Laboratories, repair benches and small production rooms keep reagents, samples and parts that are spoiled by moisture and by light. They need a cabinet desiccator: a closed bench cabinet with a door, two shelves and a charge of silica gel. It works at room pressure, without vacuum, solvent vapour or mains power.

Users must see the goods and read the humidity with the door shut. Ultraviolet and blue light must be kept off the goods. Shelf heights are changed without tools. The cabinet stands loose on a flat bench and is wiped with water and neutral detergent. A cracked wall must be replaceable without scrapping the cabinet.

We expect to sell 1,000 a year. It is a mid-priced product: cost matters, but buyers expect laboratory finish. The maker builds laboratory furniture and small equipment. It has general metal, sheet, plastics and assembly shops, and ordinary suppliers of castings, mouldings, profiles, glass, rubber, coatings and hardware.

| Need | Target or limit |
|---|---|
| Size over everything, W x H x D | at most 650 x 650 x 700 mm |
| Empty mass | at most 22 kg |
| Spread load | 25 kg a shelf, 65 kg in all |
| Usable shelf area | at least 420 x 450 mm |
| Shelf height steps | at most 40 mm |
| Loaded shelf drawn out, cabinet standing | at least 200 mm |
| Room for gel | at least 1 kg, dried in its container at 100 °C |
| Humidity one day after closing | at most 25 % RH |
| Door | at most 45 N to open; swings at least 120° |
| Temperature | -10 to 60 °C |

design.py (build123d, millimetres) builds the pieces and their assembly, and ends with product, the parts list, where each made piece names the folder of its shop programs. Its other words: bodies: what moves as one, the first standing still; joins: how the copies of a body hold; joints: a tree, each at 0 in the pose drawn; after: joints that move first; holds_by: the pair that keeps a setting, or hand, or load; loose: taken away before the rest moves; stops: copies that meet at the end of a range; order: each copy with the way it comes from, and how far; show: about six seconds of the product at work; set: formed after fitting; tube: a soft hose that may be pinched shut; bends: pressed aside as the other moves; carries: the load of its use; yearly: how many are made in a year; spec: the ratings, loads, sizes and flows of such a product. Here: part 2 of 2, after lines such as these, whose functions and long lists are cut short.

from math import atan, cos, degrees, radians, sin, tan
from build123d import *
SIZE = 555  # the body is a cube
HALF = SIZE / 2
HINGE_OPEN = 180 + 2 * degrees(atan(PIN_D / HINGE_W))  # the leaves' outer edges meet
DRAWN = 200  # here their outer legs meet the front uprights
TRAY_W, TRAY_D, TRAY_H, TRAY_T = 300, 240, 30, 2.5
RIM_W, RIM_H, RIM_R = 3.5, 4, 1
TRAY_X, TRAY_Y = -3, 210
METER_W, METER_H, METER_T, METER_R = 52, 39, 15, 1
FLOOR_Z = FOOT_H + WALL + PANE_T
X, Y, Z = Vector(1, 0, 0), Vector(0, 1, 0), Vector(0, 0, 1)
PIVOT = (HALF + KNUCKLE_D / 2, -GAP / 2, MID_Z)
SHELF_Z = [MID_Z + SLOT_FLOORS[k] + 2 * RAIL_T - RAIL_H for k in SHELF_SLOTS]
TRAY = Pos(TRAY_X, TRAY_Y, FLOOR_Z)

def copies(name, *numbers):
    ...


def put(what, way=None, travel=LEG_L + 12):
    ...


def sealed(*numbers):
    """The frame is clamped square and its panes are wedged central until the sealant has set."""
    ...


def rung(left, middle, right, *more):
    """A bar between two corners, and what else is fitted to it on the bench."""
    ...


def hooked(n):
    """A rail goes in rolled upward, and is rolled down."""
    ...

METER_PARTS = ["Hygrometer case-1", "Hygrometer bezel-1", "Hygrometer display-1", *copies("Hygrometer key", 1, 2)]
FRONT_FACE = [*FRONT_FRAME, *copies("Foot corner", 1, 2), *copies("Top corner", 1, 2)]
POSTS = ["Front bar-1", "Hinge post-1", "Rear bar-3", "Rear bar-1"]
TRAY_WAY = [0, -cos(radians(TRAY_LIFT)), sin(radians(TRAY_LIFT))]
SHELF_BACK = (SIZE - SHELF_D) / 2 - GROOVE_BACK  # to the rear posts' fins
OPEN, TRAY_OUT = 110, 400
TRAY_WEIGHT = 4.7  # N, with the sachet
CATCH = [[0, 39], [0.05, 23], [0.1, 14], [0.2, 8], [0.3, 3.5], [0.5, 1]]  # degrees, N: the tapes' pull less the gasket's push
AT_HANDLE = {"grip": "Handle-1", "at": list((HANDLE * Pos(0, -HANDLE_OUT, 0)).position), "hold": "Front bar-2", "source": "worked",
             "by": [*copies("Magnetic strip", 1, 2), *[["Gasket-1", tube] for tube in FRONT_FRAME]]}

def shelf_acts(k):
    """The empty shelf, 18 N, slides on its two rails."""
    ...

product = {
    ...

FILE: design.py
    "joints": [
        {"name": "door", "type": "hinge", "on": "cabinet", "moves": "door", "at": list(PIVOT), "axis": [0, 0, 1], "range": [0, HINGE_OPEN],
         "holds_by": copies("Magnetic strip", 1, 2)},
        # a shelf's stops end its travel at DRAWN; with both lifted off, it comes right out
        *[{"name": name, "type": "slide", "on": "cabinet", "moves": name, "at": [0, HALF, z], "axis": [0, -1, 0],
           "range": [-SHELF_BACK, DRAWN], "after": {"door": OPEN}} for name, z in zip(("lower shelf", "upper shelf"), SHELF_Z)],
        {"name": "tray", "type": "slide", "on": "cabinet", "moves": "tray", "at": list(TRAY.position), "axis": TRAY_WAY,
         "range": [0, 1000], "loose": True, "after": {"door": OPEN}},
    ],
    "stops": [
        {"joint": "door", "at": 0, "between": ["Magnetic strip-2", "Magnetic strip-1"]},
        {"joint": "door", "at": HINGE_OPEN, "between": ["Hinge moving leaf-1", "Hinge fixed leaf-1"]},
        {"joint": "lower shelf", "at": -SHELF_BACK, "between": ["Shelf-1", "Rear bar-1"]},
        {"joint": "upper shelf", "at": -SHELF_BACK, "between": ["Shelf-2", "Rear bar-1"]},
        {"joint": "lower shelf", "at": DRAWN, "between": ["Shelf stop-1", "Upright-1"]},
        {"joint": "upper shelf", "at": DRAWN, "between": ["Shelf stop-3", "Upright-1"]},
    ],
    "bends": [["Gasket-1", other] for other in FRONT_FACE],  # the bulb is pressed flat
    "order": [
        rung("Foot corner-1", "Front bar-3", "Foot corner-2"), put("@Front bar-3"),
        put(copies("Side bar", 1, 2), Y),
        put("Floor-1", Y, SIZE),
        rung("Foot corner-4", "Rear bar-4", "Foot corner-3"), put("@Rear bar-4", Y),
        put(POSTS, Z),
        put(copies("Pane", 1, 2, 3), Z, SIZE),
        put(copies("Upright", 1, 2, 3, 4), Z, SIZE),
        put(copies("Blind rivet", 1, 3), X, 15), put(copies("Blind rivet", 5, 7), -X, 15),
        {"group": "roof", "steps": [
            rung("Top corner-1", "Front bar-2", "Top corner-2"), put("@Front bar-2"),
            put(copies("Side bar", 3, 4), Y),
            put("Pane-4", Y, SIZE),
            rung("Top corner-4", "Rear bar-2", "Top corner-3"), put("@Rear bar-2", Y)]},
        put("@roof", Z),
        *[{"put": copies("Blind rivet", *numbers), "path": [[way * 30, 0, 0], [0, 0, -30], [0, -SIZE, 0]]} for numbers, way in (((2, 4), 1), ((6, 8), -1))],
        *sealed(1, 2, 3, 4, 5),
        put(copies("Foot", 1, 2, 3, 4), -Z), put(copies("Foot screw", 1, 2, 3, 4), -Z),
        put(copies("Rivet nut", 1, 2, 3, 4), X), put("Magnetic strip-1", -Y),
        *[hooked(n) for n in range(4)],
        put(copies("Shelf", 1, 2), -Y, SIZE),
        *[{"put": copies("Shelf stop", *numbers), "path": [[0, 0, 20], [way * 30, 0, 0], [0, -SIZE, 0]]} for numbers, way in (((1, 3), 1), ((2, 4), -1))],
        {"group": "filled tray", "steps": [put("Tray-1"), put("Gel sachet-1", Z)]}, put("@filled tray", TRAY_WAY, TRAY_OUT),
        {"group": "door", "steps": [
            rung("Door corner-1", "Door sill-1", "Door corner-4"), put("@Door sill-1"),
            put(["Handle stile-1", "Hinge stile-1"], Z),
            put("Pane-5", Z, SIZE),
            rung("Door corner-2", "Door head-1", "Door corner-3", put("Holder-1", -Z), put(copies("Holder screw", 1, 2), -Z, 15)),
            put("@Door head-1", Z), *sealed(6),
            put("Handle-1", -Y), put(copies("Handle screw", 1, 2), Y),
            put(copies("Rivet nut", 5, 6, 7, 8), X), put(METER_PARTS, -X, 2 * METER_W), put("Gasket-1", Y)]},
        put("Magnetic strip-2", -Y),  # it finds its own place on its partner; its liner is peeled once the door is hung
        put("@door", -Y),
        *[put([f"Hinge fixed leaf-{k}", f"Hinge moving leaf-{k}"], X) for k in (1, 2)],
        put(copies("Hinge screw", *range(1, 9)), X),
    ],
    "show": [
        {"move": {"door": OPEN}, "seconds": 1.5},
        {"move": {"upper shelf": DRAWN}, "seconds": 0.9},
        {"move": {"upper shelf": 0}, "seconds": 0.7},
        {"move": {"lower shelf": DRAWN}, "seconds": 0.9},
        {"move": {"lower shelf": 0}, "seconds": 0.7},
        {"move": {"door": 0}, "seconds": 1.5},
    ],
    "carries": [{"on": ["Shelf-1"], "newtons": 300}, {"on": ["Shelf-2"], "newtons": 300}, {"on": ["Floor-1"], "newtons": 200}],
    "spec": {
        "size": [560, None, 560], "grams": 18000,
        "wetted": ["Shelf-1", "Shelf-2", "Tray-1"], "meets": ["water"], "range_c": [-20, 70],  # the hygrometer is taken out under -10 and over 60
        "acts": [
            {"act": "door open", "joint": "door", "from": 0, "to": OPEN, **AT_HANDLE, "curve": [*CATCH, [1, 0.3], [OPEN, 0.3]]},
            *[act for k in (1, 2) for act in shelf_acts(k)],
            {"act": "lift the tray out", "joint": "tray", "from": 0, "to": TRAY_OUT, "grip": "Tray-1", "hold": "Floor-1", "by": ["weight"],
             "at": [TRAY_X + TRAY_W / 2 - 2 * RIM_R, TRAY_Y, FLOOR_Z + TRAY_H - RIM_H / 2],
             "curve": [[0, TRAY_WEIGHT], [TRAY_OUT, TRAY_WEIGHT]], "source": "worked"},
            {"act": "door close", "joint": "door", "from": OPEN, "to": 0, **AT_HANDLE, "curve": [[OPEN, 0.3], [1, 0.3], *[[a, -n] for a, n in CATCH[::-1]]]},
        ],
    },
}
